Subject: Self-driving floor cleaner that also displays goods

Hello,

We make floor-cleaning machines and sell them through dealers to small food shops. Our customers want a robot that cleans the floor by itself during opening hours and sells while it drives. It should carry two display trays of bagged snacks, 2.5 kg on each. We expect to sell 1,000 a year.

It also carries our advertising monitor (245 x 170 x 22 mm, 1.05 kg, VESA 75) and our shelf camera (50 x 34 x 78 mm, 0.15 kg, 1/4-20 tripod socket).

The shops have vinyl and tile floors with dust, crumbs and wrappers, door sills up to 8 mm and ramps of 1:12. Aisles narrow to 600 mm, and it must be able to turn round there. We want at least 350 mm cleaned in one pass. Top speed is 0.8 m/s. From that speed it must stop within 300 mm on a level floor, reaction included, and it must stay put on a ramp without power.

It makes five rounds a day of half an hour. All five, 2.5 hours, must be possible on one charge. It recharges by itself at a wall station, which we will build to suit your contacts and which gives 3 A.

Staff must see over it, so 1.25 m is the limit, camera included. Two people must be able to lift it: 40 kg at most without goods. They empty the dirt daily without tools; allow for at least 0.8 litre. An emergency stop must be 0.6 to 1.7 m above the floor.

Dealers bring it in a van. Everything above the cleaning base must come off with hand tools, without opening the base.

The works cost should stay under 2,500 euros, with tooling spread over five years.

Regards,
Product management

**Design reasoning**

**What the shop asks of it**

Loaded, the robot weighs 35 + 5 = 40 kg, or 392 N. Three cases size the drive:

- Ramp of 1:12: 392 × 0.083 = 33 N along the slope.
- Stop from 0.8 m/s within 300 mm. A reaction time of 0.1 s uses 80 mm, which leaves 220 mm.
- Sill of 8 mm: castors, wheels and cleaning head must all ride over it.

**A round base under a thin tower**

| Choice | Taken | Alternative | Why it loses |
|---|---|---|---|
| Plan | round, 400 wide, wheels on the middle line | rectangle of 400 x 420 | its 580 diagonal leaves 10 mm a side when it turns in a 600 aisle |
| Wheel drive | motors inside the hubs | gearmotors in line with the axles | the battery begins 14 mm behind the axle line, so a motor in front of it could be only 28 mm thick |
| Suspension | two sprung arms joined by a bar | independent arms | both castors stand on the centre line, so only the springs would hold the tower upright |
| Tower foot | four posts round the laser scanner | one 38 mm column beside it | the column hides about 40° of the view; four 9.5 mm posts hide about 25° |
| Monitor | behind the mast | above the camera | 1,103 + 170 = 1,273 mm, over the limit |
| Trays | thermoformed | injection moulded | it needs a large steel mould; one simple forming tool serves both trays, and their holes are cut afterwards |

The rigid parts turn within 429 mm; the stop button reaches furthest, 214 mm from the centre. The side brushes' tips sweep 506 mm.

**Wheels that grip without leaning the tower**

Each 140 mm wheel has a 3 N·m hub motor. The ramp asks 33 × 0.07 / 2 = 1.2 N·m a wheel. At 110 rpm the robot does 0.8 m/s.

The arms trail from pivots 95 mm ahead of the axle and 52 mm above the floor. A spring gives about 93 N at a lever of 75 mm, which is 73 N at the wheel; with some 22 N of its own weight each tyre presses with 95 N. Driving adds 52/95 = 0.55 N of load for each newton of pull, which helps at sills. Braking takes the same away: at a friction of 0.5 the tyres pass 0.5 × (190 − 0.55F), so F = 75 N.

Spring-applied brakes of 3 N·m in the hubs give 2 × 3 / 0.07 = 86 N, more than the tyres can use, and they hold without current. The loaded robot stops in 0.8² / (2 × 75/40) = 171 mm.

On a full bump with peak motor torque a tyre carries about 231 N upward and 114 N forward, together 258 N. At the arm's face the axle, 12 mm with a 7 mm bore, sees 258 × 23 / 150 = 40 MPa.

**Getting dirt from 400 mm into a narrow mouth**

The wheels' arms and the roller's own belt drive leave room for a roller only 178 mm wide. Two side brushes at the front corners sweep inwards from the full 400 mm. Air then carries the dirt through a 32 mm hose into the bin, and itself goes on through a filter to the fan.

Roller, housing and motor float as one head, pivoted 77 mm ahead of the roller and 54 mm above the floor. It swings 6°, or 8 mm, each way. It rests with about 11 N, an estimate. Floor friction pulls it down: at 0.5 the load becomes 11 × 77 / (77 − 27) = 17 N, which asks 17 × 0.5 × 0.032 = 0.27 N·m. The 40 W motor gives 0.127 N·m at 3,000 rpm; through a 3:1 belt that is about 0.36 after losses.

**What each piece is made of**

At 1,000 a year the frame is cut and bent sheet, which needs no large tool. Visible skins are moulded, because they hold many seats and windows in one piece.

| Pieces | Material | Process and what it asks |
|---|---|---|
| Floor plate, shelf, top plate, uprights, castor bridges | mild steel S235 | laser-cut, zinc plated; bent ones at a radius of one thickness |
| Head frame, battery strap, lead covers | steel DC01 | laser-cut, bent, 1.9 mm |
| Arms, forks, tie bar | aluminium 6061-T6 | sawn from bar or extrusion; arms milled |
| Rims, wheel covers, column flanges | aluminium A380 | die-cast with draft, seats turned |
| Axles | steel C45 | turned, flats and slot milled |
| Pivot pins, roller shaft | stainless steel 303 | turned; shaft's square end milled |
| Tyres | natural rubber | pressed |
| Shell, skirt, deck, side panels, door, bumper, brush housing | ABS | injection moulded, even walls, rounded inner corners |
| Bin, lid, panes, lights | polycarbonate | injection moulded |
| Trays | ABS | thermoformed, 1.5° draft, routed |
| Column | stainless steel 304 | tube, drilled, ground to 37.9 mm |
| Posts, pillars | free-cutting steel | bright bar, ends turned and tapped; posts' flats milled |

Bought: motors, brakes, bearings, castors, fan, battery, scanner, depth camera, sensors, computer and wheel driver.

**Tower**

The lower tray stands at 400 mm, above the scanner, and the upper one at 695 mm. A push of 65 N at the upper rim, 461 mm above the top plate, makes 30 N·m. On the diagonal that is 30 / 0.175 = 171 N on one post. With 65 × 83 / 8 = 674 N·mm of bending its M6 threads see about 73 MPa, light work against the 240 of grade 4.6.

**Power, stop and leads**

The battery holds 25.6 × 20 = 512 Wh. Cleaning is put at 7 A, which would last 20 / 7 = 2.9 hours. A day's rounds would use 17.5 Ah, which the station returns in about six hours.

The stop button has two channels. One drops the relay that feeds the wheel, fan and brush motors; the other disables the wheel driver and cuts the brakes' current, so they close. Three plugs on the deck carry tower power, USB and stop. Wheel leads leave through the hollow axles, with slack for the arms' swing.

**Building and servicing it**

Castors, drive modules and cleaning head go on the floor plate first. Then come uprights, shelf, fan, boards and top plate; the battery follows from below. Skirt, shell and deck close the base. The four posts then screw on to studs in the top plate, and the tower on to the posts; last come the side panels, bin and door. The side panels' hand pockets are screwed to the steel shelf, so lifting does not load the shell.

Staff pull off a magnetic door and draw out the bin. Dealers free the tower with four screws, reached through plugged holes in the lower tray, and three plugs. The posts then unscrew with an 8 mm spanner.

**Check against the brief**

- Trays, 2.5 kg each: met; all on one side, it puts 6 × 24.5 × 48 / (100 × 4²) = 4.4 MPa on the ABS floor, which bears about 10 for years.
- VESA 75 and 1/4-20: met, M4 holes 75 mm apart and 6 mm of tripod thread.
- Aisle of 600 mm: met, 506 mm with bristles.
- Cleaned width: met, 400 mm against 350.
- Dust, crumbs and wrappers: not shown; pick-up must be tested, above all wrappers in the 32 mm hose.
- Speed: met, 0.8 m/s.
- Stop on the level: met by calculation at a floor friction of 0.5, 171 + 80 = 251 mm; to be tested on dusty tiles.
- Ramp, driving and parked: met by calculation, 1.2 of 3 N·m a wheel and 33 N against 75 N of grip.
- Sill of 8 mm: to be tested; from a standstill, square on, the tyres need a friction of √(70² − 62²) / 62 = 0.52, more than the 0.5 reckoned with, so the controller must take sills with a run-up. That isn't in the model yet, and its jolt on the tower must be worked out.
- Running time: not shown. Fan, roller, side brushes and brakes draw up to 6 A and the electronics 1 A, so 7 A leaves nothing for the wheels; an ageing battery also falls short below 17.5 Ah. The currents must be added up and the battery enlarged to suit.
- Recharging by itself: contacts and beacon receivers are drawn; docking must be tested with the station.
- Height: met, 1,103 of 1,250 mm.
- Mass: not shown, 35 of 40 kg by estimate; to be reckoned again with the longer base named below.
- Dirt: met, about 1.0 litre below the inlet against 0.8.
- Stop button: met, 729 mm high, within 600 to 1,700.
- Cleaning by itself among customers: not shown; software and a risk assessment are still to be done.
- Tower removal: met. Screwed on from below, the four posts would stay on the base and stand 60 mm above its deck; so each screws on to a stud pressed into the top plate and has flats for a spanner above the deck.
- Cost: not costed. The sheet frame and the shared tray tool serve it. Parts and tools must be priced before any tool is ordered.

Weak spots, and what each asks:

- Wheels and castors form a diamond whose front edges lie only 103 mm from the centre when the front castor trails. Empty, the robot tips at 343 × 103 / 772 = 46 N, pushed diagonally at the upper rim. The side brushes occupy the front corners, where feet would help. They must make room, at the cost of some of the 50 mm of cleaned width to spare, for a fixed foot in each corner, front and rear, that just passes a sill. Pushed straight ahead, it would still tip over the front castor, 134 mm from the centre, at 343 × 134 / 772 = 60 N. The castors already swing out close to the bumper, so the base must grow by 30 mm at each end to move them apart, which gives 343 × 164 / 772 = 73 N and still turns inside the bristles' 506 mm; a test has to show whether it then withstands the 65 N reckoned for the posts from every side.
- Down a ramp it would need about 385 mm to stop from full speed, but it sees a step only 370 mm ahead of the front castor. So a tilt sensor on the control board holds it to 0.6 m/s there, from which it stops in 0.6² / (2 × (75 − 33)/40) = 171 mm, plus 60 mm for the reaction.
- With the head fully raised the roller may ask 0.34 N·m, more than the drive's rated 0.3 and close to the 0.36 that the motor gives. The head must be weighed, and a stronger motor fitted unless it proves lighter.
- Changing the roller means unloading the robot and laying it down. Changing the battery means taking the side brushes and the skirt off. Whether dealers can live with both is still to be asked.

The model below still lacks the steadier footing and misses those 65 N. That holds up its release, since a falling tower could hurt someone.

design.py (build123d, millimetres) builds the pieces and their assembly, and ends with product, the parts list, where each made piece names the folder of its shop programs. Its other words: bodies: what moves as one, the first standing still; joins: how the copies of a body hold; joints: a tree, each at 0 in the pose drawn; stops: copies that meet at the end of a range; couples: gears, screws, belts and cables; rolls: how it runs on the floor; springs: their two ends; cables: drawn only; order: each copy with the way it comes from, and how far; show: about six seconds of the product at work; along: threaded on before the wire is fixed; bends: pressed aside as the other moves; carries: the load of its use; yearly: how many are made in a year; spec: the ratings, loads, sizes and flows of such a product; drives: what moves each axis; tools: tool points with their payload. Part 1 of 5:

FILE: design.py
"""Self-driving shop floor cleaner with two display trays. The front is -y; the origin lies on the floor between the drive wheels."""

from functools import cache
from math import asin, cos, degrees, pi, radians, sin, sqrt, tan

from build123d import *


SIDES = (1, -1)  # the robot's left, its right
THIN, SHEET, PLATE = 1.9, 3.04, 4.76  # stock steel, bent to a radius of one thickness; none is tapped larger than it is thick, unless a nut backs the thread
CLEAR = {3: 3.4, 4: 4.5, 5: 5.5, 6: 6.6}  # clearance holes
CLINCH = {3: (4.2, 6.3, 1.5), 4: (5.4, 7.9, 2)}  # self-clinching nuts: hole, body, height
PITCH = {2: 0.4, 3: 0.5, 4: 0.7, 5: 0.8, 6: 1}
WALL, SEAM, DRAFT, CAST_STOCK = 3, 0.5, 1, 0.5  # mouldings and die castings
ROOT_R = 0.8  # at the foot of ribs, bosses and lugs; between two walls the radius is half a wall
SHUT_OFF = 3.5  # the lean of an edge along which a mould's parting climbs
GATE_POCKET = (8, 0.7)  # room over the edge of an inlay for the vestige of its gate: width, height

# Body shell
BODY_R, BODY_DRAFT = 200, 0.6
OUTSIDE = BODY_R + 30  # where cuts through the body begin
SKIRT_Z, SHELL_Z, SHELL_TOP = 20, 26.5, 314
FLANGE_R, FLANGE_ROOT, SHELL_SCREW_R, SHELL_SCREW_ANGLES = 176, 3, 183, (66, 108, 146, 214, 252, 294)
SHELL_HOLE, SKIRT_HOLE, DECK_HOLE = 3.6, 5, 3.8  # for the screws: the shell's are drilled once it has shrunk, the others take up the shrinkage
DIP_Z, LIGHT_ANGLE, LIGHT_W = 287, 46, 28
FACET_ANGLE, FACET_DEPTH = 42.5, 0.5  # a flat that runs down from each light to the fascia
INLAY, LEDGE = 1.5, 4  # depth of the seats for windows, lights and fascia, and the rim that the lights are bonded to
WINDOW_Z, FRAME_SIZE, FRAME_PROUD, FRAME_BEVEL, PANE_SIZE = 212, (198, 43, 10), 1, (5, 0.9), (177, 23, 3)  # the bevel: width, depth
SLOT_Z, SLOT_SIZE = 136, (62, 12, 3)
FASCIA_Z, FASCIA_H, FASCIA_ANGLE = 101, 55, 53
SONAR_X, SONAR_OPENING, HOOD_WALL, HOOD_DRAFT, HOOD_R = 61, (35, 35, 5), 1.5, 3, 195.3
CORNER_ANGLE, CORNER_W, CORNER_H, CORNER_BEVEL = 45, 25, (41, 23), (2.5, 0.7)
PANEL_Y, PANEL_W, PANEL_TOP, PANEL_CORNER = 7, 104, 251, 20
GRIP_W, GRIP_Z, GRIP_X, GRIP_SCREW = 80, (160, 186, 210), 175, (28, 197)
WALL_RANGER_Z, WALL_RANGER, WALL_RANGER_GAP = 70, (21, 62, 5), 0.17
REAR_Y, REAR_TOP, REAR_CORNER = 42, 76, 10
DOOR_ANGLE, DOOR_Z, DOOR_CORNER, DOOR_PROUD = 53, (104, 295), 10, 1
DOOR_VENTS = [(s * 115, z) for s in SIDES for z in range(130, 280, 16)]
DOOR_GRIP = (90, 22, 10)
MAGNET_X, MAGNET_Z, MAGNET_D, MAGNET_H = 72, (157, 285), 12, 3

# Bumper
BUMPER_R, BUMPER_BEAD, BUMPER_Z, BUMPER_END = 203, 3, (27, 66), -66
BUMPER_TRAVEL, BUMPER_TRIP, GUIDE_WASHER = 6, 1.5, (6.4, 12, 1.6)
GUIDE_X, GUIDE_Z, GUIDE_D, GUIDE_BORE, GUIDE_BOSS_Y = 90, 48, 6, 6.6, -168  # the play lets one side go in alone

# Deck
DECK_TOP, DECK_R, DECK_STEP, DECK_GAP = 334, 185, 326, 0.3
SCANNER_D, SCANNER_TOP, SCANNER_PCD = 72, 358, 54
DECK_SCREWS = [(s * x, y) for s in SIDES for x, y in ((70, -140), (125, 70))]
SWITCH_AT, SWITCH_HOLE = (68, 130), 16.3  # 16 mm panel standard
SOCKET_ANGLE, SOCKET_R = 45, {"stop": 69, "usb": 106, "tower": 124}  # the tower's plugs stand in a post's shadow, as the scanner sees them
SOCKET_THREAD, SOCKET_H, PLUG_D, PLUG_NOSE, PLUG_TOP = (8, 10), 10, 10.4, (6.5, 7), DECK_TOP + 10  # M8 snap-in connectors
SPEAKER_AT, SPEAKER_D = (-66, 118), 45

# Tower
POST_D, POST_PITCH, CARRIER_T = 9.525, 124, 6.35
POSTS = [(sx * POST_PITCH / 2, sy * POST_PITCH / 2) for sx in SIDES for sy in SIDES]
TRAY_R, TRAY_H, TRAY_WALL, TRAY_Z, TRAY_DRAFT, TRAY_EDGE = 190, 77, 4, (400, 695), 1.5, 6
CARRIER_Z = TRAY_Z[0] - CARRIER_T
TRAY_SLOT, TRAY_SLOT_Z = (88, 7), 35
POD_X, POD_Z, POD_Y, POD_FACE, POD_FLARE = 96, 34, -174, (23, 41), 14
RANGER_FACE = (15, 33)
STOP_Z, STOP_HOLE, STOP_WASHER = 34, 22.5, (22.2, 44, 1.5)  # in the upper tray's rear wall; 22 mm panel standard
TRAY_SLEEVE, TOWER_ACCESS_D = (4.3, 7), 15
COVER_SCREWS = [(s * 66, -154) for s in SIDES]
COVER_Y, COVER_H, TRAY_LEAD_Y = -142, 58, -171
TRUNK_W, TRUNK_H, TRUNK_Y, TRUNK_SCREWS, TRUNK_SEAMS = 32, 22, (-183, -54), [(0, -128), (0, -76)], (-174, -116)
JUNCTION_AT, JUNCTION_SIZE = (41, -104), (46, 46, 22)
JUNCTION_SCREWS = [(JUNCTION_AT[0], JUNCTION_AT[1] + s * 14) for s in SIDES]
COLUMN_TUBE, COLUMN_D, COLUMN_Z = (38.1, 3.97), 37.9, (CARRIER_Z - 8, 1050)  # the tube as sold, and ground to h9
COLUMN_WALL = COLUMN_TUBE[1] - (COLUMN_TUBE[0] - COLUMN_D) / 2
HUB_D, HUB_Z, DISC_D, DISC_H, DISC_PCD = 50, (-18, 26), 100, 6, 78  # heights from the disc's top face
FLANGE_Z = (CARRIER_Z, TRAY_Z[1])
HUB_SCREW_Z, HUB_SCREW_ANGLES, HUB_SCREW_SUNK = 18, (135, 225), 0.5
HUB_NOTCH, HUB_LEAD_Z, FOOT_LEAD_Z, SLEEVE_HOLE = 18, -15, -12, 14  # each way passes a USB-C plug of 12 x 6.5 before its split grommet goes in
CLAMP_Z, CLAMP_H, CLAMP_R, CLAMP_LUG, CLAMP_SCREW_Y = 1015, 25, 25, (12, -46), -34
TOMMY_X, TOMMY_D, TOMMY_HOLE, TOMMY_LENGTH = -58, 4, 3.98, 50  # the hole is reamed undersize for the dowel
CAMERA_AT, CAMERA_SIZE = (-26, -88, 1025), (50, 34, 78)
MONITOR_TOP, MONITOR_TILT, MONITOR_SIZE, VESA = (60, 1070), 25, (245, 170, 22), 75
MONITOR_SCREW_Z, SADDLE, COLUMN_LEAD_Z = (885, 915), (25, 3), (985, 1000)

# Frame
FLOOR_Z, FLOOR_R, FLOOR_SETBACK, SHELF_R, TOP_R = 28.5, 193, 2.5, 192, 190
FLOOR_TOP, EDGE_BREAK = FLOOR_Z + PLATE, 0.3
TOP_TOP = SHELL_TOP - WALL
TOP_Z = TOP_TOP - SHEET
UPRIGHT_H, UPRIGHT_W, UPRIGHT_FOOT, UPRIGHT_HOLE = (TOP_Z - FLOOR_TOP - SHEET) / 2, 32, 24, (9, 15)
UPRIGHT_R, REAR_UPRIGHT_ANGLE, LOWER_UPRIGHTS = 168, 128, [(s * 98, 130) for s in SIDES]
PILLARS, PILLAR_D = [(s * 156, -84) for s in SIDES], 12.7
SHELF_Z = FLOOR_TOP + UPRIGHT_H
SHELF_TOP = SHELF_Z + SHEET
FRONT_TAB_Y, REAR_FLANGE_Y, REAR_FLANGE_X = -152, 165, 88
SHELF_WAYS = [(s * 100, -100) for s in SIDES], [(s * 118, 93) for s in SIDES]  # cable holes, front and rear
TOP_WAYS, WAY_D = [(-100, -40), (-110, 30)], (34, 22)
SKIRT_SCREWS = [(s * x, y) for s in SIDES for x, y in ((108, -150), (160, 90), (130, 135))]
BACKSTOP_Y, BACKSTOP_TOP = (-57, 37.5), 33
CONTACT_ANGLE, DOCK_Z, CONTACT_NUT, CONTACT_TAG, CONTACT_WASHER = 20, 90, (4, 7, 3.2), (0.8, 13), (4.1, 7.6, 0.9)
CONTACT_ANGLES, CONTACT_NECK, CONTACT_HOLE, CONTACT_SLOT = (180 - CONTACT_ANGLE, 180 + CONTACT_ANGLE), (8, 4.2), 9, (1.6, 1)
CONTACT_POST, CONTACT_STUD, CONTACT_RUN_OUT, CONTACT_THREAD, CONTACT_BUSH = (11.112, 22), 15, 2, (4, 10, 13), (4.1, 6, 1.4, 10)  # the post: across flats, length
DOCK_FOLD_X, DOCK_WING = 48, (22, -7.5, 12.5)  # the wing: length, and its edges from the contact's height

# Drive
TRACK, WHEEL_D, TYRE_W, RIM_D, RING_D, RIM_PCD, RIM_RIB_D = 320, 140, 36, 118, 110, 117, 7
AXLE_Z, AXLE_D, STATOR_SEAT, STATOR_FLAT, HUB_BOSS_D = WHEEL_D / 2, 12, 16, (7, 1), 42  # the flat: from the axis, and where it begins
WHEEL_BEARING, BEARING_A, BEARING_B = (12, 32, 10, 18.4), -16, 10  # 6201, and where each begins along the axle
WHEEL_SEAT = WHEEL_BEARING[1] / 2 - 0.01  # N7, as the outer ring turns
COVER_FACE, RIM_FACE, AXLE_END, BEARING_FLOAT = -18, -13, -42, 0.2
COVER_DISH_R, BRAKE_HEX, BRAKE_HEX_END = 51, 41, -13  # the hexagon that turns the brake's disc: across flats, and where it ends
BRAKE_R, BRAKE_DISC_R, BRAKE_END, BRAKE_PLATE, BRAKE_LINING, BRAKE_GAP = 46, 43, -17.7, 1.5, 1.8, 0.1  # the gap on each side of the disc
ENCODER_WAY, ENCODER_WAY_D = (15.5, 0), 5
WELL_X, WELL_Y = 137, 68
ARM_X, ARM_W, ARM_H, ARM_BAR, ARM_LUG, ARM_END = 127.5, 19.05, 25.4, 41.275, 12, 24
PIVOT_Y, PIVOT_Z, ARM_SWING = -95, 52, (-6, 6.5)  # the arms trail from a low pivot, so driving presses the tyres down; the swing gives 10 each way
ARM_WINDOW_Y, ARM_WINDOW, ARM_SLIT, SEAT_HOLE = -54, (36, 13, 6), 1.6, 8
PINCH_Y, SPRING_Y, SPRING_D, SPRING_WIRE, SPRING_COILS, SPRING_FITTED, SPRING_FREE = 15, -20, 18, 2.5, 9.5, 50, 58.5
SEAT_D, SEAT_H, SEAT_PILOT = 19, 3, (12.4, 6)
SPRING_Z = AXLE_Z + ARM_H / 2 + SEAT_H
PIN_D, FORK_W, FORK_GAP, FORK_LENGTH, FORK_TOP, FORK_CORNER = 10, 40, 21.6, 28, PIVOT_Z + 14, 1.5
FORK_SCREWS = [(sx * 15.3, sy * 9) for sx in SIDES for sy in SIDES]
FORK_BASE, FORK_DOWELS, DOWEL, DOWEL_HOLES = 6, [(0, s * 9) for s in SIDES], (5, 10), (4.98, 5.03)  # pressed into the fork, sliding in the floor plate
DOWEL_SLOT = (7, DOWEL_HOLES[1])  # the rear dowel places a fork; the front one only aims it, in a slot along the line between them
TIE_W, TIE_LENGTH = 15.875, 274
FORK_THREAD, RIM_THREAD, TIE_THREAD = (5, 13, 16), (3, 7, 9.5), (6, 16, 19)  # size, depth, depth of the core hole
BUFFER, BUFFER_STUD, BUFFER_SPACER, DROOP_AT, BUMP_AT = (10, 15), 6, (7, 60), (129, -14), (ARM_X, -2)  # the spacer: across flats, length
CASTOR_Y, CASTOR_D, CASTOR_TRAIL, CASTOR_H, CASTOR_HOLES, CASTOR_ROOM = 150, 50, 16, 72, 40, 48
BRIDGE_X, BRIDGE_FOOT, BRIDGE_Y = 50, 72, (-29, 36)
BRIDGE_TOP, BRIDGE_SCREWS = CASTOR_H + SHEET, [(s * 64, y) for s in SIDES for y in (-8, 25)]
BATTERY_X, BATTERY_Y, BATTERY_H, BATTERY_PLAY = 100, (14, 96), 132, 0.7
STRAP_Y, STRAP_W, STRAP_SCREW_X, HATCH_Y = 48, 36, 111, (20, 70)
PAD_T, PAD_SQUEEZE = 6, 2
STRAP_Z = FLOOR_Z + BATTERY_H + PAD_T - PAD_SQUEEZE

# Cleaning
ROLLER_Y, ROLLER_D, TUNNEL_R, TUNNEL_X, TUNNEL_CONE, HEAD_WALL = -45, 64, 34.5, (-104, 85.5), 2, 2.5
ROLLER_Z, ROLLER_BEARING = ROLLER_D / 2, (8, 22, 7, 12.5)  # 608
DRIVE_BLOCK, DRIVE_X, DRIVE_Z = (15.875, 38.1), TUNNEL_X[1] + HEAD_WALL + 0.5, ROLLER_Z - 14
DRIVE_SCREWS, DRIVE_THREAD, DRIVE_SEAT = [(DRIVE_X + 5, ROLLER_Y + s * 11) for s in SIDES], (4, 10, 12.5), ROLLER_BEARING[1] - 0.01  # N7
ROLLER_BEARING_X = (TUNNEL_X[0] - HEAD_WALL - 0.2 - ROLLER_BEARING[2], DRIVE_X, DRIVE_X + DRIVE_BLOCK[0] - ROLLER_BEARING[2])  # the roller's own, and two in the drive block
DOG_W, DOG_D, DOG_X, ROLLER_FLOAT, ROLLER_SLIDE = 8, 11, (DRIVE_X - 10, DRIVE_X - 4), 0.8, 6  # the square that drives the roller
GUARD_Z, MOUTH_Z, MOUTH_W, SKID_Z, PAN_R, PAN_END = 5, 12, 46, 1, 24.8, 117.3
LIP_W, LIP_T, RAMP_ANGLE = 20, 1.5, 45
HEAD_WELL, HEAD_WELL_FRONT = (121, -76.5, 8), (107, -98.5)
HEAD_BOSSES = [(s * x, ROLLER_Y + y) for s in SIDES for x, y in ((38, -44), (66, 44))]
THUMB_SCREWS, THUMB_COLLAR, THUMB_KNOB, THUMB_BOSS, FINGER_ROOM = [(s * 66, -100) for s in SIDES], (8, 6), (16, 10), (9, 9), 44
GUARD_BACK, GUARD_SWING = ROLLER_Y + TUNNEL_R + HEAD_WALL, 45  # the edge that the guard swings down on
HOOK_X, HOOK_W, HOOK_REACH, STIRRUP_BAR = 40, 14, 7.5, (5, 9.5)  # behind that edge: the guard's tongues, and the bar that each lies on
HEAD_Z, HEAD_PIVOT, HEAD_STOP, HEAD_SWING, HEAD_EAR_X = 70, (-122, 54), 20, 6, 54.7
BELT_PITCH, BELT_W, BELT_X, BELT_CENTRES, PULLEY_TEETH = 3, 9, 111, 73.4, (16, 48)  # HTD 246-3M
MOTOR_X, MOTOR_Z, MOTOR_SCREW, MOTOR_SHAFT, MOTOR_D, MOTOR_LENGTH = 101.5, ROLLER_Z + BELT_CENTRES, 12.5, 5, 48, 57
HOSE_AT, SPIGOT_D, SPIGOT_TOP, HOSE_HOLE = (20, ROLLER_Y), 36, 92, 42
HOSE_WALL, HOSE_FOLD_DEPTH, HOSE_FOLDS = 1, 4, 11  # thin, deep folds let the brush head float by its own weight
SIDE_BRUSHES, SIDE_BRUSH_R, GEARMOTOR_SCREW = [(s * 128, -128) for s in SIDES], 72, 8.5
FAN_AT, FAN_D, FAN_H, FAN_INLET, FAN_PCD = (-42, -42), 66, 62, 30, 44
MANIFOLD_X, MANIFOLD_Y, MANIFOLD_DIVIDER, MANIFOLD_Z, GASKET_T = (-76, 48), (-74, 18), -4.5, SHELF_TOP + 1, 1.5
MANIFOLD_TOP, MANIFOLD_SLOPE, MANIFOLD_CORNER, RISER_Y = MANIFOLD_Z + 86, 42, 3, -21
MANIFOLD_SCREWS = [(x, y) for x in (MANIFOLD_X[0] - 7, MANIFOLD_X[1] + 7) for y in (-58, 2)]
BIN_X, BIN_Y, BIN_H, BIN_WALL = 74.4, (21, 170), 92, 2.5  # at its floor
LATCH_W, LATCH_Z, LATCH_BARB = 20, 14, (10, 1.1)
FILTER_AT, FILTER_SIZE, FILTER_LENGTH, INLET_AT, INLET_SIZE, DUCT_D = (-37, 232), (52, 42, 3), 120, (21, 243), (47, 28, 2), 32
RAIL_Y, RAIL_SCREW, RAIL_H, RAIL_FLARE = (44, 108), (86, 22), 16, (8, 14, 30)  # flare: neck, length, angle

# Sensors and boards
SENSOR_Y, SENSOR_FOLD_X, SENSOR_FEET, SENSOR_SCREW = -166, 90, [(s * 36, -152) for s in SIDES], 14
CORNER_R, CORNER_SCREW = (SENSOR_FOLD_X - SENSOR_Y) / sqrt(2), 8
GUIDE_Y, GUIDE_BLOCK, GUIDE_SCREW, FORK_LIGHT_Y = -137, (25.4, 22, 25.4), 8, -113
CLIFFS, CLIFF_WAYS = ([(x, -y), (-x, -y), (x, y)] for x, y in ((62, 171), (80, 162)))  # two at the front, outside the side brushes' sweep, and one at the rear; their leads' holes
CLIFF_SIZE, CLIFF_WAY_D, SMALL_SCREW = (22, 10, 5.5), 10, 7
LOOK_AT, LOOK_LEAN, LOOK_BEND, LOOK_EAR, LOOK_SEAT = (83, 202), 25, 35, (24, 30), 24  # the floor rangers' ears: middle and slant of the bend line, angle, size, and the ranger's place on it
DEPTH_SCREW, SONAR_SIZE, SONAR_EYE = 47.5, (40, 40, 8), 16
BOARD_AT, BOARD_SIZE, BOARD_SPACER = (130, 0), (60, 150, 1.6), 10
SCREEN_X, SCREEN_Y, SCREEN_END, SCREEN_TOP, SCREEN_WAY, SCREEN_SCREWS = 96, (-50, 81.5), 166, 300, (118, 216), [(86, y) for y in (-38, 8)]  # the power board's guard
BOARD_HOLES = [(sx * 26, sy * 71) for sx in SIDES for sy in SIDES]
LIGHT_BOARD, LIGHT_BOARD_Z, LIGHT_SCREW, LIGHT_SPACER = (32, 20, 1.6), 293, 11.5, 4
DRIVER_AT, COMPUTER_AT = (0, -112), (0, -120)
DRIVER_SCREWS = [(DRIVER_AT[0] + sx * 61, DRIVER_AT[1] + sy * 18) for sx in SIDES for sy in SIDES]
COMPUTER_SCREWS = [(COMPUTER_AT[0] + sx * 45, COMPUTER_AT[1] + sy * 30) for sx in SIDES for sy in SIDES]
POWER_PLUGS = {"battery": (-6, 66), "charger": (13, 67), "switch": (23, 50.5), "stop": (22, 34), "computer": (22, -5), "tower": (22, -18), "link": (23, -39), "safety": (23, -57),
               "wheels": (-20, -9), "fan": (-21, -35), "roller": (-13, -67), "left brush": (0, -67), "right brush": (12, -67)}
CONTROL_PLUGS = {"link": (0, -68), **{name: (s * 23, -58.5 + 13 * k) for s, names in (
    (1, ("dock", "left sonar", "left corner", "left barrier", "left cliff", "left track", "left light", "wheels", "computer", "left wall")),
    (-1, ("right sonar", "right corner", "right barrier", "right cliff", "right track", "right light", "speaker", "rear dock", "rear cliff", "right wall"))) for k, name in enumerate(names)}}

UP = (Align.CENTER, Align.CENTER, Align.MIN)
DOWN = (Align.CENTER, Align.CENTER, Align.MAX)
CUT, KEEP = Mode.SUBTRACT, Mode.INTERSECT


def slope(angle):
    return tan(radians(angle))


def around(r, angle):
    """The point at radius r, so many degrees from the front toward the left side."""
    return r * sin(radians(angle)), -r * cos(radians(angle))


def facing(angle, r=0):
    """An upright plane at radius r that looks outward; its y is the height above the floor."""
    return Plane((*around(r, angle), 0), x_dir=around(1, angle + 90), z_dir=around(1, angle))


def body_r(z):
    return BODY_R - (z - SHELL_Z) * slope(BODY_DRAFT)


def turned(points, mode=Mode.ADD, rounds=()):
    """Revolves an outline of (radius, z) about Z; rounds lists (point, radius)."""
    with BuildSketch(Plane.XZ, mode=Mode.PRIVATE) as section:
        Polygon(*points, align=None)
        for point, r in rounds:
            fillet(section.vertices().sort_by_distance((*point, 0))[0], r)
    return revolve(section.sketch, axis=Axis.Z, mode=mode)


def skin(outer, inner, mode=Mode.ADD, z=(0, SHELL_TOP)):
    """The layer between two depths under the body's surface."""
    return turned([(body_r(h) - depth, h) for depth, h in ((inner, z[0]), (outer, z[0]), (outer, z[1]), (inner, z[1]))], mode)


def ring(inner, outer, z0, z1, mode=Mode.ADD):
    return turned([(inner, z0), (outer, z0), (outer, z1), (inner, z1)], mode)


def drill(plane, points, d, depth, mode=CUT, taper=0):
    """Holes that go from the plane against its normal; with Mode.ADD, round bosses."""
    with BuildSketch(plane, mode=Mode.PRIVATE) as circles:
        with Locations(*points):
            Circle(d / 2)
    return extrude(circles.sketch, amount=-depth, taper=taper, mode=mode)


def blind(plane, points, d, depth, core_depth):
    """Blind tapped holes."""
    drill(plane, points, d, depth)
    drill(plane, points, d - PITCH[d], core_depth)


def opening(plane, points, size, depth, mode=CUT, grow=0, taper=0):
    """Rectangles (width, height, corner radius) that go from the plane against its normal."""
    with BuildSketch(plane, mode=Mode.PRIVATE) as shapes:
        with Locations(*points):
            RectangleRounded(size[0] + 2 * grow, size[1] + 2 * grow, max(size[2] + grow, 0.8))
    return extrude(shapes.sketch, amount=-depth, taper=taper, mode=mode)


def prism(plane, points, depth, mode=Mode.ADD, corner=0, rounds=(), grow=0, taper=0):
    """An outline that goes from the plane against its normal; corner rounds all its corners, rounds lists (point, radius)."""
    with BuildSketch(plane, mode=Mode.PRIVATE) as outline:
        Polygon(*points, align=None)
        if corner:
            fillet(outline.vertices(), corner)
        for point, r in rounds:
            fillet(outline.vertices().sort_by_distance((*point, 0))[0], r)
        if grow:
            offset(amount=grow)
    return extrude(outline.sketch, amount=depth, dir=-plane.z_dir, taper=taper, mode=mode)


def block(x, y, z, mode=Mode.ADD):
    """A box between two values on each axis."""
    with Locations((sum(x) / 2, sum(y) / 2, sum(z) / 2)):
        return Box(abs(x[1] - x[0]), abs(y[1] - y[0]), abs(z[1] - z[0]), mode=mode)


def level(z):
    return Plane.XY.offset(z)


def under(z):
    """A level plane seen from below, with x mirrored."""
    return Plane((0, 0, z), x_dir=(-1, 0, 0), z_dir=(0, 0, -1))


def front(y):
    """A plane across y, seen from the front: x, z."""
    return Plane.XZ.offset(-y)


def flank(x):
    """A plane across x, seen from the left side: y, z."""
    return Plane.YZ.offset(x)


def band(middle, half, z, r, corner):
    """A patch of a ring round Z, half degrees to each side of middle, with radial edges and round corners."""
    with BuildPart() as patch:
        with BuildSketch(Plane((0, 0, 0), x_dir=around(1, middle - half), z_dir=around(1, middle - half - 90))):
            Polygon((r[0], z[0]), (r[1], z[0]), (r[1], z[1]), (r[0], z[1]), align=None)
        revolve(axis=Axis.Z, revolution_arc=2 * half)
        fillet([e for e in patch.edges().filter_by(GeomType.LINE) if abs(e.length - (r[1] - r[0])) < 0.01], corner)
    return patch.part


def mirrored(part):
    with BuildPart() as other:
        add(part)
        mirror(about=Plane.YZ, mode=Mode.REPLACE)
    return other.part


def folded(plane, points, t, depth, mode=Mode.ADD):
    """A strip of sheet whose middle follows the points, bent to a radius of one thickness; it goes from the plane against its normal."""
    path = [Vector(*point) for point in points]
    ways = [(b - a).normalized() for a, b in zip(path, path[1:])]
    left, right, rounds = [], [], []
    for k, point in enumerate(path):
        before, after = ways[max(k - 1, 0)], ways[min(k, len(ways) - 1)]
        across = Vector(-(before + after).Y, (before + after).X) * (t / 2 / (1 + before.dot(after)))
        left.append(tuple(point + across)[:2])
        right.append(tuple(point - across)[:2])
        if turn := round(before.cross(after).Z, 6):
            rounds += [(left[-1], t if turn > 0 else 2 * t), (right[-1], 2 * t if turn > 0 else t)]
    return prism(plane, left + right[::-1], depth, mode, rounds=rounds)


def circle_of(d, count, first=0, centre=(0, 0)):
    """Points on a pitch circle."""
    return [(centre[0] + d / 2 * cos(radians(a)), centre[1] + d / 2 * sin(radians(a))) for a in (first + k * 360 / count for k in range(count))]


def pair(centre, dx, dy=0):
    return [(centre[0] + s * dx, centre[1] + s * dy) for s in SIDES]


def in_plan(places, points):
    """Where points of a piece lie over the floor, for each of its places."""
    return [tuple((place * Pos(*point)).position)[:2] for place in places for point in points]


def countersink(plane, points, d, sunk=0):
    """Seats for ISO 10642 heads."""
    with Locations(plane):
        with Locations(*points):
            with Locations((0, 0, sunk)):
                Cone(d / 2, 1.12 * d + 2 * sunk, 0.62 * d + 2 * sunk, align=DOWN, mode=CUT)


def tub(x, y, z, corner, inset=0, mode=Mode.ADD, taper=-DRAFT):
    """A drafted box that begins at z[0] with these sides, less the inset."""
    with BuildSketch(level(z[0]), mode=Mode.PRIVATE) as plan:
        with Locations((sum(x) / 2, sum(y) / 2)):
            RectangleRounded(x[1] - x[0] - 2 * inset, y[1] - y[0] - 2 * inset, corner - inset)
    return extrude(plan.sketch, amount=z[1] - z[0], taper=taper, mode=mode)


def inside_corners(part, where=lambda at: True):
    """The sharp hollow edges of a moulding whose middles lie where asked."""
    sides = {}
    for face in part.faces():
        for edge in face.edges():
            if edge.length > 0.01 and where(edge @ 0.5):
                sides.setdefault(edge, []).append(face.normal_at(edge @ 0.5))
    return [edge for edge, normals in sides.items() if normals[0].cross(normals[-1]).dot(edge % 0.5) < -0.3]


# ---------------------------------------------------------------- Skin of the base

def light_outline(grow):
    """The left light, slanted like the end of the dip in the top band."""
    lean = LIGHT_W / (SHELL_TOP - DIP_Z)
    low, high = DIP_Z - grow, SHELL_TOP + 2
    return [(u + (z - DIP_Z) * lean, z) for u, z in ((-LIGHT_W - 1.4 * abs(grow), low), (1.4 * grow, low), (1.4 * grow, high), (-LIGHT_W - 1.4 * abs(grow), high))]


@cache
def dip(grow, out=210):
    """The part of the front where the black band reaches down, between the two lights, as far as the radius out."""
    low = DIP_Z - grow
    with BuildPart() as p:
        prism(facing(LIGHT_ANGLE, out), [(-LIGHT_W + 0.4 * grow, low), (1.4 * grow + 2, SHELL_TOP + 2), (150 - out, SHELL_TOP + 2), (150 - out, low)], out - 170)
        mirror(about=Plane.YZ)
        block((-105, 105), (-out, -150), (low, SHELL_TOP + 2))
    return p.part


def inlay_r(z):
    """Inner and outer radius of a bonded inlay at that height."""
    r = round(body_r(z), 1)
    return r - INLAY, r


def gate_pocket(top, mode):
    """Widens the seam over the middle of an inlay whose upper edge is at top."""
    half, high = GATE_POCKET[0] / 2, top + GATE_POCKET[1]
    prism(front(-210), [(-half - 2, high - 2), (half + 2, high - 2), (half, high), (-half, high)], 20, mode)


@cache
def window_seat(z, size):
    with BuildPart() as p:
        opening(front(-210), [(0, z)], size, 60, Mode.ADD, grow=0.2)
        gate_pocket(z + size[1] / 2, Mode.ADD)
        ring(inlay_r(z)[0], 220, z - 40, z + 40, KEEP)
    return p.part


def fascia_band(outer, gap):
    return band(0, FASCIA_ANGLE + degrees(gap / BODY_R), (FASCIA_Z - FASCIA_H / 2 - gap, FASCIA_Z + FASCIA_H / 2 + gap), (inlay_r(FASCIA_Z)[0], outer), 12 + gap)


def fascia_seat():
    with BuildPart() as p:
        gate_pocket(FASCIA_Z + FASCIA_H / 2, Mode.ADD)
        ring(inlay_r(FASCIA_Z)[0], 205, 0, SHELL_TOP, KEEP)
        add(fascia_band(210, 0.3))
    return p.part


def door_band(gap, inner=190):
    return band(180, DOOR_ANGLE + degrees(gap / BODY_R), (DOOR_Z[0] - gap, DOOR_Z[1] + gap), (inner, 210), DOOR_CORNER + gap)


def corner_outline(z):
    """The left corner window, seen from the front."""
    (tall, short), (near, far) = CORNER_H, (around(inlay_r(FASCIA_Z)[1], CORNER_ANGLE + s * degrees(CORNER_W / 2 / BODY_R))[0] for s in (-1, 1))
    return [(near, z - tall / 2), (far, z - short / 2), (far, z + short / 2), (near, z + tall / 2)]


def panel_outline(gap):
    """Corners and rounds of the side panels, which widen toward the floor."""
    top, foot = PANEL_W / 2 - 1 + gap, PANEL_W / 2 - 1 + gap + PANEL_TOP * slope(BODY_DRAFT)
    corners = [(PANEL_Y + top, PANEL_TOP + gap), (PANEL_Y - top, PANEL_TOP + gap)]
    return [(PANEL_Y - foot, 0), (PANEL_Y + foot, 0), *corners], [(c, PANEL_CORNER + gap) for c in corners]


def panel_prism(gap, mode):
    """Outline of the side panels, through the whole body."""
    outline, rounds = panel_outline(gap)
    prism(flank(OUTSIDE), outline, 2 * OUTSIDE, mode, rounds=rounds)


def rear_prism(gap, mode):
    """Outline of the rear wall of the skirt, through the whole body."""
    corner = (REAR_Y - gap, REAR_TOP + gap)
    prism(flank(OUTSIDE), [(REAR_Y - gap - REAR_TOP * slope(SHUT_OFF), 0), (OUTSIDE, 0), (OUTSIDE, REAR_TOP + gap), corner], 2 * OUTSIDE, mode, rounds=[(corner, REAR_CORNER + gap)])


def shell_openings(mode):
    """Room for the side panels, the skirt and the bumper."""
    panel_prism(SEAM, mode)
    rear_prism(SEAM, mode)
    leg = BUMPER_END + BUMPER_TRAVEL + SEAM
    prism(flank(OUTSIDE), [(-OUTSIDE, 0), (leg + 1, 0), (leg, BUMPER_Z[1] + SEAM), (-OUTSIDE, BUMPER_Z[1] + SEAM)], 2 * OUTSIDE, mode)


def shell_windows(mode):
    """What the sensors look through."""
    opening(front(180), [(0, DOCK_Z)], SLOT_SIZE, 30, mode, -2.5)
    opening(front(-210), [(0, WINDOW_Z)], PANE_SIZE, 60, mode, -2.5)
    opening(front(-210), [(0, SLOT_Z)], SLOT_SIZE, 30, mode, -2.5)
    opening(front(-210), [(s * SONAR_X, FASCIA_Z) for s in SIDES], SONAR_OPENING, 40, mode, 0.5)
    opening(front(-210), [(s * around(BODY_R - 2, CORNER_ANGLE)[0], FASCIA_Z) for s in SIDES], (11, 20, 3), 90, mode)


def facet(angle):
    """A shallow flat on the shell, from the fascia up to a light."""
    low, high = FASCIA_Z + FASCIA_H / 2 - 1, DIP_Z + 1
    plane = Plane((*around(LIGHT_W / 2 + 2, angle - 90), 0), x_dir=around(1, angle), z_dir=around(1, angle - 90))
    prism(plane, [(body_r(low) - FACET_DEPTH, low), (OUTSIDE, low), (OUTSIDE, high), (body_r(high) - FACET_DEPTH, high)], LIGHT_W + 4, CUT)


REAR_SLOT = Rot(0, 0, 180) * Pos(0, inlay_r(SLOT_Z)[1] - inlay_r(DOCK_Z)[1], DOCK_Z - SLOT_Z)  # the window that the robot docks by


@cache
def make_shell(drilled=True):
    with BuildPart() as p:
        root = (body_r(TOP_TOP) - WALL, TOP_TOP)
        turned([(body_r(SHELL_Z), SHELL_Z), (body_r(SHELL_TOP), SHELL_TOP), (FLANGE_R, SHELL_TOP), (FLANGE_R, TOP_TOP), root, (body_r(SHELL_Z) - WALL, SHELL_Z)], rounds=[(root, FLANGE_ROOT)])
        with BuildPart(mode=CUT):  # the flange ends behind the lights
            skin(WALL, 60, z=(SHELL_Z, SHELL_TOP + 1))
            block((-210, 210), (-100, 210), (0, 400), CUT)
        add(dip(0), mode=CUT)
        with BuildPart(mode=CUT):  # seats of the lights
            prism(facing(LIGHT_ANGLE, 210), light_outline(0.1), 30)
            skin(-5, INLAY, KEEP, (0, SHELL_TOP + 2))
            prism(facing(LIGHT_ANGLE, 210), light_outline(-LEDGE), 30)
            mirror(about=Plane.YZ)
        add([window_seat(WINDOW_Z, FRAME_SIZE), window_seat(SLOT_Z, SLOT_SIZE), REAR_SLOT * window_seat(SLOT_Z, SLOT_SIZE), fascia_seat(), door_band(SEAM)], mode=CUT)
        for s in SIDES:
            facet(s * FACET_ANGLE)
        shell_windows(CUT)
        shell_openings(CUT)
        if drilled:
            drill(level(SHELL_TOP), SHELL_SCREWS, SHELL_HOLE, WALL)
            for angle in CONTACT_ANGLES:
                drill(facing(angle, BODY_R + 2), [(0, DOCK_Z)], CONTACT_HOLE, 8)
    return p.part


@cache
def make_left_light():
    with BuildPart() as p:
        prism(facing(0, 210), light_outline(-0.1), 30)
        skin(0, INLAY, KEEP, (0, SHELL_TOP + DECK_GAP - GATE_POCKET[1]))  # its gated edge stays clear of the deck
    return p.part


def make_right_light():
    return mirrored(make_left_light())


def bevel_windows(wide, deep):
    """Slopes a curved panel's outer face down to its openings."""
    face = faces().filter_by(GeomType.CYLINDER).sort_by(lambda f: f.radius or 0)[-1]
    chamfer([edge for wire in face.inner_wires() for edge in wire.edges()], wide, deep, reference=face)


def make_window_frame():
    with BuildPart() as p:
        opening(front(-210), [(0, WINDOW_Z)], FRAME_SIZE, 60, Mode.ADD)
        inner, outer = inlay_r(WINDOW_Z)
        ring(inner, outer + FRAME_PROUD, 0, SHELL_TOP, KEEP)
        opening(front(-210), [(0, WINDOW_Z)], PANE_SIZE, 60, grow=0.1)
        bevel_windows(*FRAME_BEVEL)
        gate_pocket(WINDOW_Z + PANE_SIZE[1] / 2, CUT)
    return p.part


def curved_pane(z, size):
    with BuildPart() as p:
        opening(front(-210), [(0, z)], size, 60, Mode.ADD)
        ring(*inlay_r(z), 0, SHELL_TOP, KEEP)
    return p.part


def make_window_pane():
    return curved_pane(WINDOW_Z, PANE_SIZE)


def make_slot_pane():
    return curved_pane(SLOT_Z, SLOT_SIZE)


def make_corner_pane():
    with BuildPart() as p:
        prism(front(-210), corner_outline(0), 100, corner=1.5)
        ring(*inlay_r(FASCIA_Z), -30, 30, KEEP)
    return p.part


def make_fascia():
    with BuildPart() as p:
        add(fascia_band(inlay_r(FASCIA_Z)[1], 0))
        with BuildPart(mode=CUT):
            prism(front(-210), corner_outline(FASCIA_Z), 100, corner=1.5, grow=0.2)
            mirror(about=Plane.YZ)
        bevel_windows(*CORNER_BEVEL)
        opening(front(-210), [(s * SONAR_X, FASCIA_Z) for s in SIDES], SONAR_OPENING, 40)
    return p.part


HOOD_Y = SENSOR_Y - SONAR_SIZE[2]


def hood_cup(inset, mode):
    with BuildPart(mode=Mode.PRIVATE) as cup:
        opening(front(HOOD_Y - inset), [(SONAR_X, 0)], SONAR_OPENING, -25, Mode.ADD, HOOD_WALL - inset - 0.5, -HOOD_DRAFT)
        fillet(cup.edges().group_by(Axis.Y)[-1], ROOT_R + HOOD_WALL - inset)
    add(cup.part, mode=mode)


def make_sonar_hood():
    """The walls of the recess in which the left sonar sits; turned over, it serves the right one. The shell slides down past its rim."""
    with BuildPart() as p:
        hood_cup(0, Mode.ADD)
        hood_cup(HOOD_WALL, CUT)
        ring(0, HOOD_R, -30, 30, KEEP)
        drill(front(HOOD_Y - HOOD_WALL), [(SONAR_X, 0)], SONAR_EYE + 0.4, HOOD_WALL)
    return p.part


@cache
def grip_scoop(grow):
    """The hand pocket of the left panel; its floor slopes up to a flat back."""
    low, knee, high = GRIP_Z
    with BuildPart() as p:
        prism(front(-GRIP_W), [(GRIP_X - grow, knee - 0.4 * grow), (GRIP_X + 35, knee - 35 * (knee - low) / 24 - 1.45 * grow), (GRIP_X + 35, high + 5), (GRIP_X - grow, high + 5)], 2 * GRIP_W, rounds=[((GRIP_X - grow, knee), 6 + grow)])
        opening(flank(GRIP_X + 35), [(PANEL_Y, high - 40)], (GRIP_W + 1, 81, 8), 35 + grow, KEEP, grow=grow, taper=3)
        walls = [f for f in p.faces() if 0.01 < -f.normal_at().X < 0.1]
        floors = [f for f in p.faces() if -f.normal_at().X > 0.1]
        fillet({e for f in walls for e in f.edges()} & {e for f in floors for e in f.edges()}, WALL / 2 + grow)
    return p.part


def grip_screws():
    return [(PANEL_Y + s * GRIP_SCREW[0], GRIP_SCREW[1]) for s in SIDES]


@cache
def make_left_panel():
    with BuildPart() as p:
        panel_prism(0, Mode.ADD)
        skin(0, WALL, KEEP, (SHELL_Z, SHELL_TOP))
        block((-210, 0), (-100, 100), (0, 400), CUT)
        with BuildPart():
            add(grip_scoop(WALL))
            skin(WALL / 2, 60, KEEP)
        fillet(inside_corners(p.part), ROOT_R)
        add(grip_scoop(0), mode=CUT)
        rear_prism(SEAM, CUT)
        opening(flank(210), [(PANEL_Y, WALL_RANGER_Z)], WALL_RANGER, 20, grow=WALL_RANGER_GAP)
        drill(flank(GRIP_X), grip_screws(), CLEAR[4], WALL)
    return p.part


def make_right_panel():
    return mirrored(make_left_panel())


def make_door():
    with BuildPart() as p:
        add(door_band(0))
        skin(-DOOR_PROUD, WALL - DOOR_PROUD, KEEP)
        with BuildPart():  # magnet cups
            spots = [(s * MAGNET_X, z) for s in SIDES for z in MAGNET_Z]
            drill(front(REAR_FLANGE_Y), spots, MAGNET_D + 3.6, 30, Mode.ADD, -DRAFT)
            drill(front(REAR_FLANGE_Y), spots, MAGNET_D - 2, 30, CUT, DRAFT)
            drill(front(REAR_FLANGE_Y), spots, MAGNET_D + 0.1, MAGNET_H)
            drill(front(BIN_Y[1] + 0.7), [(0, SHELF_TOP + 30)], 16, 30, Mode.ADD, -DRAFT)  # keeps the bin home
            drill(front(BIN_Y[1] + 0.7), [(0, SHELF_TOP + 30)], 12.4, 30, CUT, DRAFT)
            skin(0.5, 60, KEEP)
        fillet(inside_corners(p.part, lambda at: at.Y > REAR_FLANGE_Y + 2 * MAGNET_H), ROOT_R)
        opening(front(140), DOOR_VENTS, (31, 5, 2.4), 40, taper=DRAFT)
        opening(front(180), [(0, DOOR_Z[0] + 24)], DOOR_GRIP, 30, taper=DRAFT)
    return p.part


def bumper_section():
    (low, high), r, bead = BUMPER_Z, BUMPER_R, BUMPER_R + BUMPER_BEAD
    face = [(r - 4, low), (r, low + 0.3), (r, high - 15), (bead, high - 11), (bead, high - 0.5), (r - 4, high)]
    back = [(r - 4, high - 2.5), (bead - WALL, high - 3), (bead - WALL, high - 10), (r - WALL, high - 14), (r - WALL, low + 2.7), (r - 4, low + 2.5)]
    return face + back, [(face[1], 2), (face[2], WALL / 2), (face[4], 3.5), (back[1], WALL / 2), (back[2], WALL / 2), (back[4], 1)]


def make_bumper():
    with BuildPart() as p:
        outline, rounds = bumper_section()
        turned(outline, rounds=rounds)
        block((-220, 220), (BUMPER_END, 220), (0, 100), CUT)
        with BuildPart():  # bosses for the guide pins
            spots = [(s * GUIDE_X, GUIDE_Z) for s in SIDES]
            drill(front(GUIDE_BOSS_Y - 30), spots, 11.5, 30, Mode.ADD, DRAFT)
            ring(0, BUMPER_R - 1, 0, 100, KEEP)
        fillet(inside_corners(p.part, lambda at: abs(abs(at.X) - GUIDE_X) < 8), ROOT_R)
        with BuildPart(mode=CUT):  # for the inserts, down to the wall
            drill(front(GUIDE_BOSS_Y - 11), spots, 5, 11, Mode.ADD)
            ring(0, BUMPER_R - WALL, 0, 100, KEEP)
    return p.part


SOCKETS = {name: around(r, SOCKET_ANGLE) for name, r in SOCKET_R.items()}


def deck_section(inset):
    """The deck's outline, or that of the room under it."""
    r = body_r(SHELL_TOP + 7)
    return [(0, DIP_Z - 5), (body_r(DIP_Z - 5) - inset, DIP_Z - 5), (r - inset, SHELL_TOP + 7 - 0.4 * inset), (r - 5 - 0.4 * inset, DECK_STEP - inset), (DECK_R + 2 - 0.8 * inset, DECK_STEP + 0.5 - inset), (DECK_R - 0.8 * inset, DECK_TOP - inset), (0, DECK_TOP - inset)]


def deck_wells(grow, mode):
    """Sunken seats of the screws."""
    r, floor = 5.5 + grow, TOP_TOP + 2.5 - grow
    height = DECK_TOP - floor + (-1 if grow else 1)
    with Locations(*[(*at, floor) for at in DECK_SCREWS]):
        Cone(r - height * slope(2), r, height, align=UP, mode=mode)


@cache
def make_deck():
    with BuildPart() as p:
        turned(deck_section(0), rounds=[(deck_section(0)[5], 3)])
        turned(deck_section(WALL), CUT)
        fillet(inside_corners(p.part), WALL / 2)
        with BuildPart(mode=CUT):
            ring(0, 220, DIP_Z - 10, SHELL_TOP + DECK_GAP)
            add(dip(-DECK_GAP), mode=CUT)
        deck_wells(2.5, Mode.ADD)
        deck_wells(0, CUT)
        fillet(inside_corners(p.part, lambda at: at.X ** 2 + at.Y ** 2 < FLANGE_R ** 2), ROOT_R)
        drill(level(DECK_TOP), [(0, 0)], SCANNER_D + 3, WALL)
        drill(level(DECK_TOP), POSTS, POST_D + 1.5, WALL)
        drill(level(DECK_TOP), SOCKETS.values(), SLEEVE_HOLE, WALL)
        drill(level(TOP_TOP + 2.5), DECK_SCREWS, DECK_HOLE, 2.5)
        drill(level(DECK_TOP), [SWITCH_AT], SWITCH_HOLE, WALL)
        opening(level(DECK_TOP), [(SPEAKER_AT[0], SPEAKER_AT[1] + k * 6) for k in range(-2, 3)], (30, 2.5, 1.2), WALL)
    return p.part


def skirt_r(z):
    return body_r(REAR_TOP) - (REAR_TOP - z) * slope(BODY_DRAFT)


def floor_wells(z, depth, width, corner):
    """Room for the wheels and the brush head, through floor plate and skirt."""
    for x, y0, y1 in (HEAD_WELL, (*HEAD_WELL_FRONT, ROLLER_Y)):
        opening(level(z), [(0, (y0 + y1) / 2)], (2 * x, y1 - y0, 6), depth)
    opening(level(z), [(s * (WELL_X + width / 2), 0) for s in SIDES], (width, 2 * WELL_Y, corner), depth)


def make_skirt():
    with BuildPart() as p:
        floor = SKIRT_Z + 2.5
        turned([(0, SKIRT_Z), (skirt_r(SKIRT_Z), SKIRT_Z), (skirt_r(REAR_TOP), REAR_TOP), (skirt_r(REAR_TOP) - WALL, REAR_TOP), (skirt_r(floor) - WALL, floor), (0, floor)], rounds=[((skirt_r(SKIRT_Z), SKIRT_Z), 2), ((skirt_r(floor) - WALL, floor), 0.5)])
        with BuildPart(mode=CUT):
            block((-220, 220), (-220, 220), (SHELL_Z - SEAM, 100))
            rear_prism(0, CUT)
        with BuildPart():  # a rib behind the feet of the shell and of each side panel
            r, (y0, y1) = body_r(SHELL_Z) - WALL - 0.3, BACKSTOP_Y
            turned([(r - 1.9, floor - 1), (r, floor - 1), (r, SHELL_Z - SEAM), (r - 0.1, BACKSTOP_TOP - 2), (r - 0.8, BACKSTOP_TOP), (r - 1.7, BACKSTOP_TOP)])
            prism(flank(OUTSIDE), [(y0, SKIRT_Z), (y1, SKIRT_Z), (y1 - 1, BACKSTOP_TOP + 1), (y0 + 1, BACKSTOP_TOP + 1)], 2 * OUTSIDE, KEEP)
        drill(level(FLOOR_Z), SKIRT_SCREWS, 13, FLOOR_Z - floor, Mode.ADD, -3)
        drill(under(SKIRT_Z), SKIRT_SCREWS, 9.4, FLOOR_Z - SKIRT_Z - 2.5, taper=3)
        drill(level(FLOOR_Z), SKIRT_SCREWS, SKIRT_HOLE, 2.5)
        floor_wells(floor, 2.5, 47, 10)
        with BuildPart(mode=CUT):
            drill(level(floor), [(0, s * CASTOR_Y) for s in SIDES], 2 * CASTOR_ROOM, 2.5, Mode.ADD)
            ring(0, skirt_r(floor) - WALL - 1, 0, FLOOR_Z, KEEP)
        drill(level(floor), SIDE_BRUSHES, 28, 2.5)
        drill(level(floor), THUMB_SCREWS, FINGER_ROOM, 2.5)
        opening(level(floor), CLIFFS, (CLIFF_SIZE[0], CLIFF_SIZE[1] - 1, 3), 2.5)
    return p.part


CONTACT_RELIEF = (1.5, -1.6, 0)  # radius, from, to; behind an M4 thread


def contact_outline():
    r, neck = CONTACT_NECK[0] / 2, CONTACT_NECK[1]
    return [(0, -8), (1.5, -8), (2, -7.5), (2, 0), (r, 0), (r, neck), (7.5, neck), (7.5, neck + 1.5), (4, neck + 3), (0, neck + 3)]


def make_contact():
    """Charging button. It is screwed home on its post from outside, and its neck is longer than the shell is thick, so the dock presses on the frame alone."""
    with BuildPart() as p:
        turned(contact_outline())
        ring(CONTACT_RELIEF[0], 3, *CONTACT_RELIEF[1:], CUT)
        (wide, deep), top = CONTACT_SLOT, contact_outline()[-1][1]
        block((-8, 8), (-wide / 2, wide / 2), (top - deep, top), CUT)
    return p.part


def contact_stud_outline():
    return [(0, -CONTACT_STUD), (1.5, -CONTACT_STUD), (2, 0.5 - CONTACT_STUD), (2, 0), (0, 0)]


def make_contact_post():
    """Stands on the dock bracket between two insulating bushes, and backs the shell round the button."""
    with BuildPart() as p:
        with BuildSketch():
            RegularPolygon(CONTACT_POST[0] / 2, 6, major_radius=False)
        extrude(amount=CONTACT_POST[1])
        turned(contact_stud_outline())
        blind(level(CONTACT_POST[1]), [(0, 0)], *CONTACT_THREAD)
    return p.part

def make_contact_tag():
    """Ring terminal, which lies between two nuts so that no plastic carries its pressure."""
    with BuildPart() as p:
        t, reach = CONTACT_TAG
        ring(0, 4, 0, t)
        block((-2, 2), (-reach, 0), (0, t))
        block((-2, 2), (-reach, 5 - reach), (0, 3))
        drill(level(t), [(0, 0)], 4.3, t)
    return p.part


# ---------------------------------------------------------------- Frame

LOWER_PLACES = [Pos(*at, FLOOR_TOP) * Rot(0, 0, 180) for at in LOWER_UPRIGHTS]
UPPER_PLACES = [Pos(*around(UPRIGHT_R, a), SHELF_TOP) * Rot(0, 0, a) for a in (LIGHT_ANGLE, -LIGHT_ANGLE, REAR_UPRIGHT_ANGLE, -REAR_UPRIGHT_ANGLE)]
FOOT_HOLES, HEAD_HOLES = (pair((0, s * UPRIGHT_HOLE[1]), UPRIGHT_HOLE[0]) for s in (-1, 1))
BRIDGE_PLACES = [Rot(0, 0, turn) * Pos(0, -CASTOR_Y) for turn in (0, 180)]
FORK_PLACES = [Pos(s * ARM_X, PIVOT_Y) for s in SIDES]
BOARD_PLACES = [Pos(s * BOARD_AT[0], BOARD_AT[1], SHELF_TOP + BOARD_SPACER) for s in SIDES]
DOWEL_BORES, DOWEL_SLOTS = (in_plan(FORK_PLACES, [at]) for at in FORK_DOWELS)
CASTOR_SCREWS = circle_of(CASTOR_HOLES * sqrt(2), 4, 45)
DROOP_BUFFERS, BUMP_BUFFERS = ([(s * x, y) for s in SIDES] for x, y in (DROOP_AT, BUMP_AT))
SPRINGS = [(s * ARM_X, SPRING_Y) for s in SIDES]
STRAP_SCREWS = [q for s in SIDES for q in pair((s * STRAP_SCREW_X, STRAP_Y), 0, 10)]
HATCH_SCREWS = [(s * STRAP_SCREW_X, y) for s in SIDES for y in HATCH_Y]
GUIDE_SCREWS = [q for s in SIDES for q in pair((s * GUIDE_X, GUIDE_Y), GUIDE_SCREW)]
FORK_LIGHT_SCREWS = [q for s in SIDES for q in pair((s * GUIDE_X, FORK_LIGHT_Y), SMALL_SCREW)]
CLIFF_SCREWS = [q for at in CLIFFS for q in pair(at, SMALL_SCREW)]
GEARMOTOR_PLACES = [Pos(*at, FLOOR_TOP) * Rot(0, 0, s * 45) for s, at in zip(SIDES, SIDE_BRUSHES)]
GEARMOTOR_SCREWS = in_plan(GEARMOTOR_PLACES, pair((0, 0), GEARMOTOR_SCREW))
RAIL_SCREWS = [q for s in SIDES for q in pair((s * RAIL_SCREW[0], sum(RAIL_Y) / 2), 0, RAIL_SCREW[1])]
FAN_SCREWS = circle_of(FAN_PCD, 3, 90, FAN_AT)
SCANNER_SCREWS = circle_of(SCANNER_PCD, 3, 90)
SPEAKER_SCREWS = pair(SPEAKER_AT, SPEAKER_D / 2 + 4)
SHELL_SCREWS = [around(SHELL_SCREW_R, a) for a in SHELL_SCREW_ANGLES]


def battery_plan(z, depth, mode, grow=0):
    opening(level(z), [(0, sum(BATTERY_Y) / 2)], (2 * BATTERY_X, BATTERY_Y[1] - BATTERY_Y[0], 5), depth, mode, grow)


def make_floor_plate(milled=True):
    with BuildPart() as p:
        ring(0, FLOOR_R, FLOOR_Z, FLOOR_TOP)
        drill(level(FLOOR_TOP), [(0, FLOOR_SETBACK)], 2 * FLOOR_R, PLATE, KEEP)  # room for the bumper's stroke
        floor_wells(FLOOR_TOP, PLATE, 80, 6)
        opening(level(FLOOR_TOP), THUMB_SCREWS, (18, 21, 6), PLATE)
        opening(level(FLOOR_TOP), [(0, s * (CASTOR_Y + 30)) for s in SIDES], (2 * CASTOR_ROOM, 2 * CASTOR_ROOM + 60, CASTOR_ROOM - 6), PLATE)
        battery_plan(FLOOR_TOP, PLATE, CUT, BATTERY_PLAY)
        drill(level(FLOOR_TOP), in_plan(BRIDGE_PLACES, BRIDGE_SCREWS) + STRAP_SCREWS + HATCH_SCREWS + GUIDE_SCREWS + SKIRT_SCREWS + DROOP_BUFFERS, 4, PLATE)  # tapped
        drill(level(FLOOR_TOP), CLIFF_SCREWS, 3, PLATE)  # tapped
        for d, points in ((CLEAR[6], PILLARS), (CLEAR[5], in_plan(FORK_PLACES, FORK_SCREWS)), (CLEAR[4], in_plan(LOWER_PLACES, FOOT_HOLES)), (CLEAR[3], FORK_LIGHT_SCREWS + GEARMOTOR_SCREWS),
                          (7.5, SIDE_BRUSHES), (CLIFF_WAY_D, CLIFF_WAYS)):
            drill(level(FLOOR_TOP), points, d, PLATE)
        if milled:
            drill(level(FLOOR_TOP), DOWEL_BORES, DOWEL_HOLES[1], PLATE)
            with BuildSketch(level(FLOOR_TOP)):
                with Locations(*DOWEL_SLOTS):
                    SlotOverall(*DOWEL_SLOT, rotation=90)
            extrude(amount=-PLATE, mode=CUT)
    return p.part


def make_upright():
    with BuildPart() as p:
        low, high = PLATE / 2, UPRIGHT_H - PLATE / 2
        folded(flank(UPRIGHT_W / 2), [(-UPRIGHT_FOOT, low), (0, low), (0, high), (UPRIGHT_FOOT, high)], PLATE, UPRIGHT_W)
        drill(level(PLATE), FOOT_HOLES, 4, PLATE)
        drill(level(UPRIGHT_H), HEAD_HOLES, 4, PLATE)
        drill(front(-PLATE), pair((0, LIGHT_BOARD_Z - SHELF_TOP), LIGHT_SCREW), 3, 2 * PLATE)
        opening(front(-PLATE), [(0, z) for z in (40, 80)], (10, 6, 2), 2 * PLATE)  # for cable ties
    return p.part


def make_bridge():
    with BuildPart() as p:
        x, low, high = BRIDGE_X + SHEET / 2, FLOOR_TOP + SHEET / 2, CASTOR_H + SHEET / 2
        folded(front(BRIDGE_Y[0]), [(-BRIDGE_FOOT, low), (-x, low), (-x, high), (x, high), (x, low), (BRIDGE_FOOT, low)], SHEET, BRIDGE_Y[1] - BRIDGE_Y[0])
        fillet([e for e in p.edges().filter_by(Axis.Z) if abs(e.center().X) > BRIDGE_FOOT - 1], 5)
        drill(level(FLOOR_TOP + SHEET), BRIDGE_SCREWS, CLEAR[4], SHEET)
        drill(level(BRIDGE_TOP), CASTOR_SCREWS, CLEAR[5], SHEET)
        drill(level(BRIDGE_TOP), [(x, y + CASTOR_Y) for x, y in SENSOR_FEET], 3, SHEET)
        drill(flank(BRIDGE_X + 5), [(HEAD_PIVOT[0] + CASTOR_Y - back, HEAD_PIVOT[1]) for back in (0, HEAD_STOP)], 5, 2 * BRIDGE_X + 10)
    return p.part


def rear_flange(z, reach):
    """The flange that the door's magnets hold on to, bent down from a plate whose underside is at z."""
    y, middle = REAR_FLANGE_Y - SHEET / 2, z + SHEET / 2
    folded(flank(REAR_FLANGE_X), [(y - 10, middle), (y, middle), (y, reach)], SHEET, 2 * REAR_FLANGE_X)


def make_shelf():
    with BuildPart() as p:
        back, side, middle = 2 * SHEET + 2, GRIP_X - WALL, SHELF_Z + SHEET / 2
        ring(0, SHELF_R, SHELF_Z, SHELF_TOP)
        block((back - side, side - back), (FRONT_TAB_Y + back, REAR_FLANGE_Y - back), (SHELF_Z, SHELF_TOP), KEEP)
        y = FRONT_TAB_Y + SHEET / 2
        folded(flank(60), [(y + 10, middle), (y, middle), (y, WINDOW_Z + 12)], SHEET, 120)
        for s in SIDES:
            x = side - SHEET / 2
            folded(front(PANEL_Y - 38), [(s * (x - 10), middle), (s * x, middle), (s * x, GRIP_SCREW[1] + 9)], SHEET, 76)
        rear_flange(SHELF_Z, MAGNET_Z[0] - 10)
        drill(flank(side), grip_screws(), CLINCH[4][0], 2 * side)
        drill(front(FRONT_TAB_Y), pair((0, WINDOW_Z), DEPTH_SCREW), CLEAR[4], SHEET)
        drill(front(FRONT_TAB_Y), [(0, WINDOW_Z)], 14, SHEET)
        drill(level(SHELF_TOP), MANIFOLD_SCREWS + RAIL_SCREWS + SCREEN_SCREWS + DRIVER_SCREWS + in_plan(BOARD_PLACES, BOARD_HOLES), 3, SHEET)  # tapped
        uprights = in_plan(LOWER_PLACES, HEAD_HOLES) + in_plan(UPPER_PLACES, FOOT_HOLES)
        for d, points in ((CLEAR[4], uprights + BUMP_BUFFERS), (CLEAR[5], SPRINGS), (CLEAR[6], PILLARS), (CLEAR[3], FAN_SCREWS), (FAN_INLET, [FAN_AT]), (HOSE_HOLE, [HOSE_AT]), *zip(WAY_D, SHELF_WAYS)):
            drill(level(SHELF_TOP), points, d, SHEET)
        with Locations((*FAN_AT, SHELF_Z)):  # a cross keeps fingers out of the fan
            for turn in (0, 90):
                Box(FAN_INLET + 2, 3.2, SHEET, rotation=(0, 0, turn), align=UP)
    return p.part


def make_top_plate():
    with BuildPart() as p:
        ring(0, TOP_R, TOP_Z, TOP_TOP)
        block((-200, 200), (REAR_FLANGE_Y - 2 * SHEET - 2, 200), (TOP_Z, TOP_TOP), CUT)
        rear_flange(TOP_Z, MAGNET_Z[1] - 10)
        drill(level(TOP_TOP), SHELL_SCREWS + DECK_SCREWS + SPEAKER_SCREWS, 3, SHEET)  # tapped
        for d, points in ((CLEAR[4], in_plan(UPPER_PLACES, HEAD_HOLES)), (POST_STUD[0], POSTS), (CLEAR[3], SCANNER_SCREWS + COMPUTER_SCREWS), (WAY_D[1], TOP_WAYS + [SWITCH_AT]), (SOCKET_THREAD[0] + 0.3, SOCKETS.values())):
            drill(level(TOP_TOP), points, d, SHEET)
    return p.part
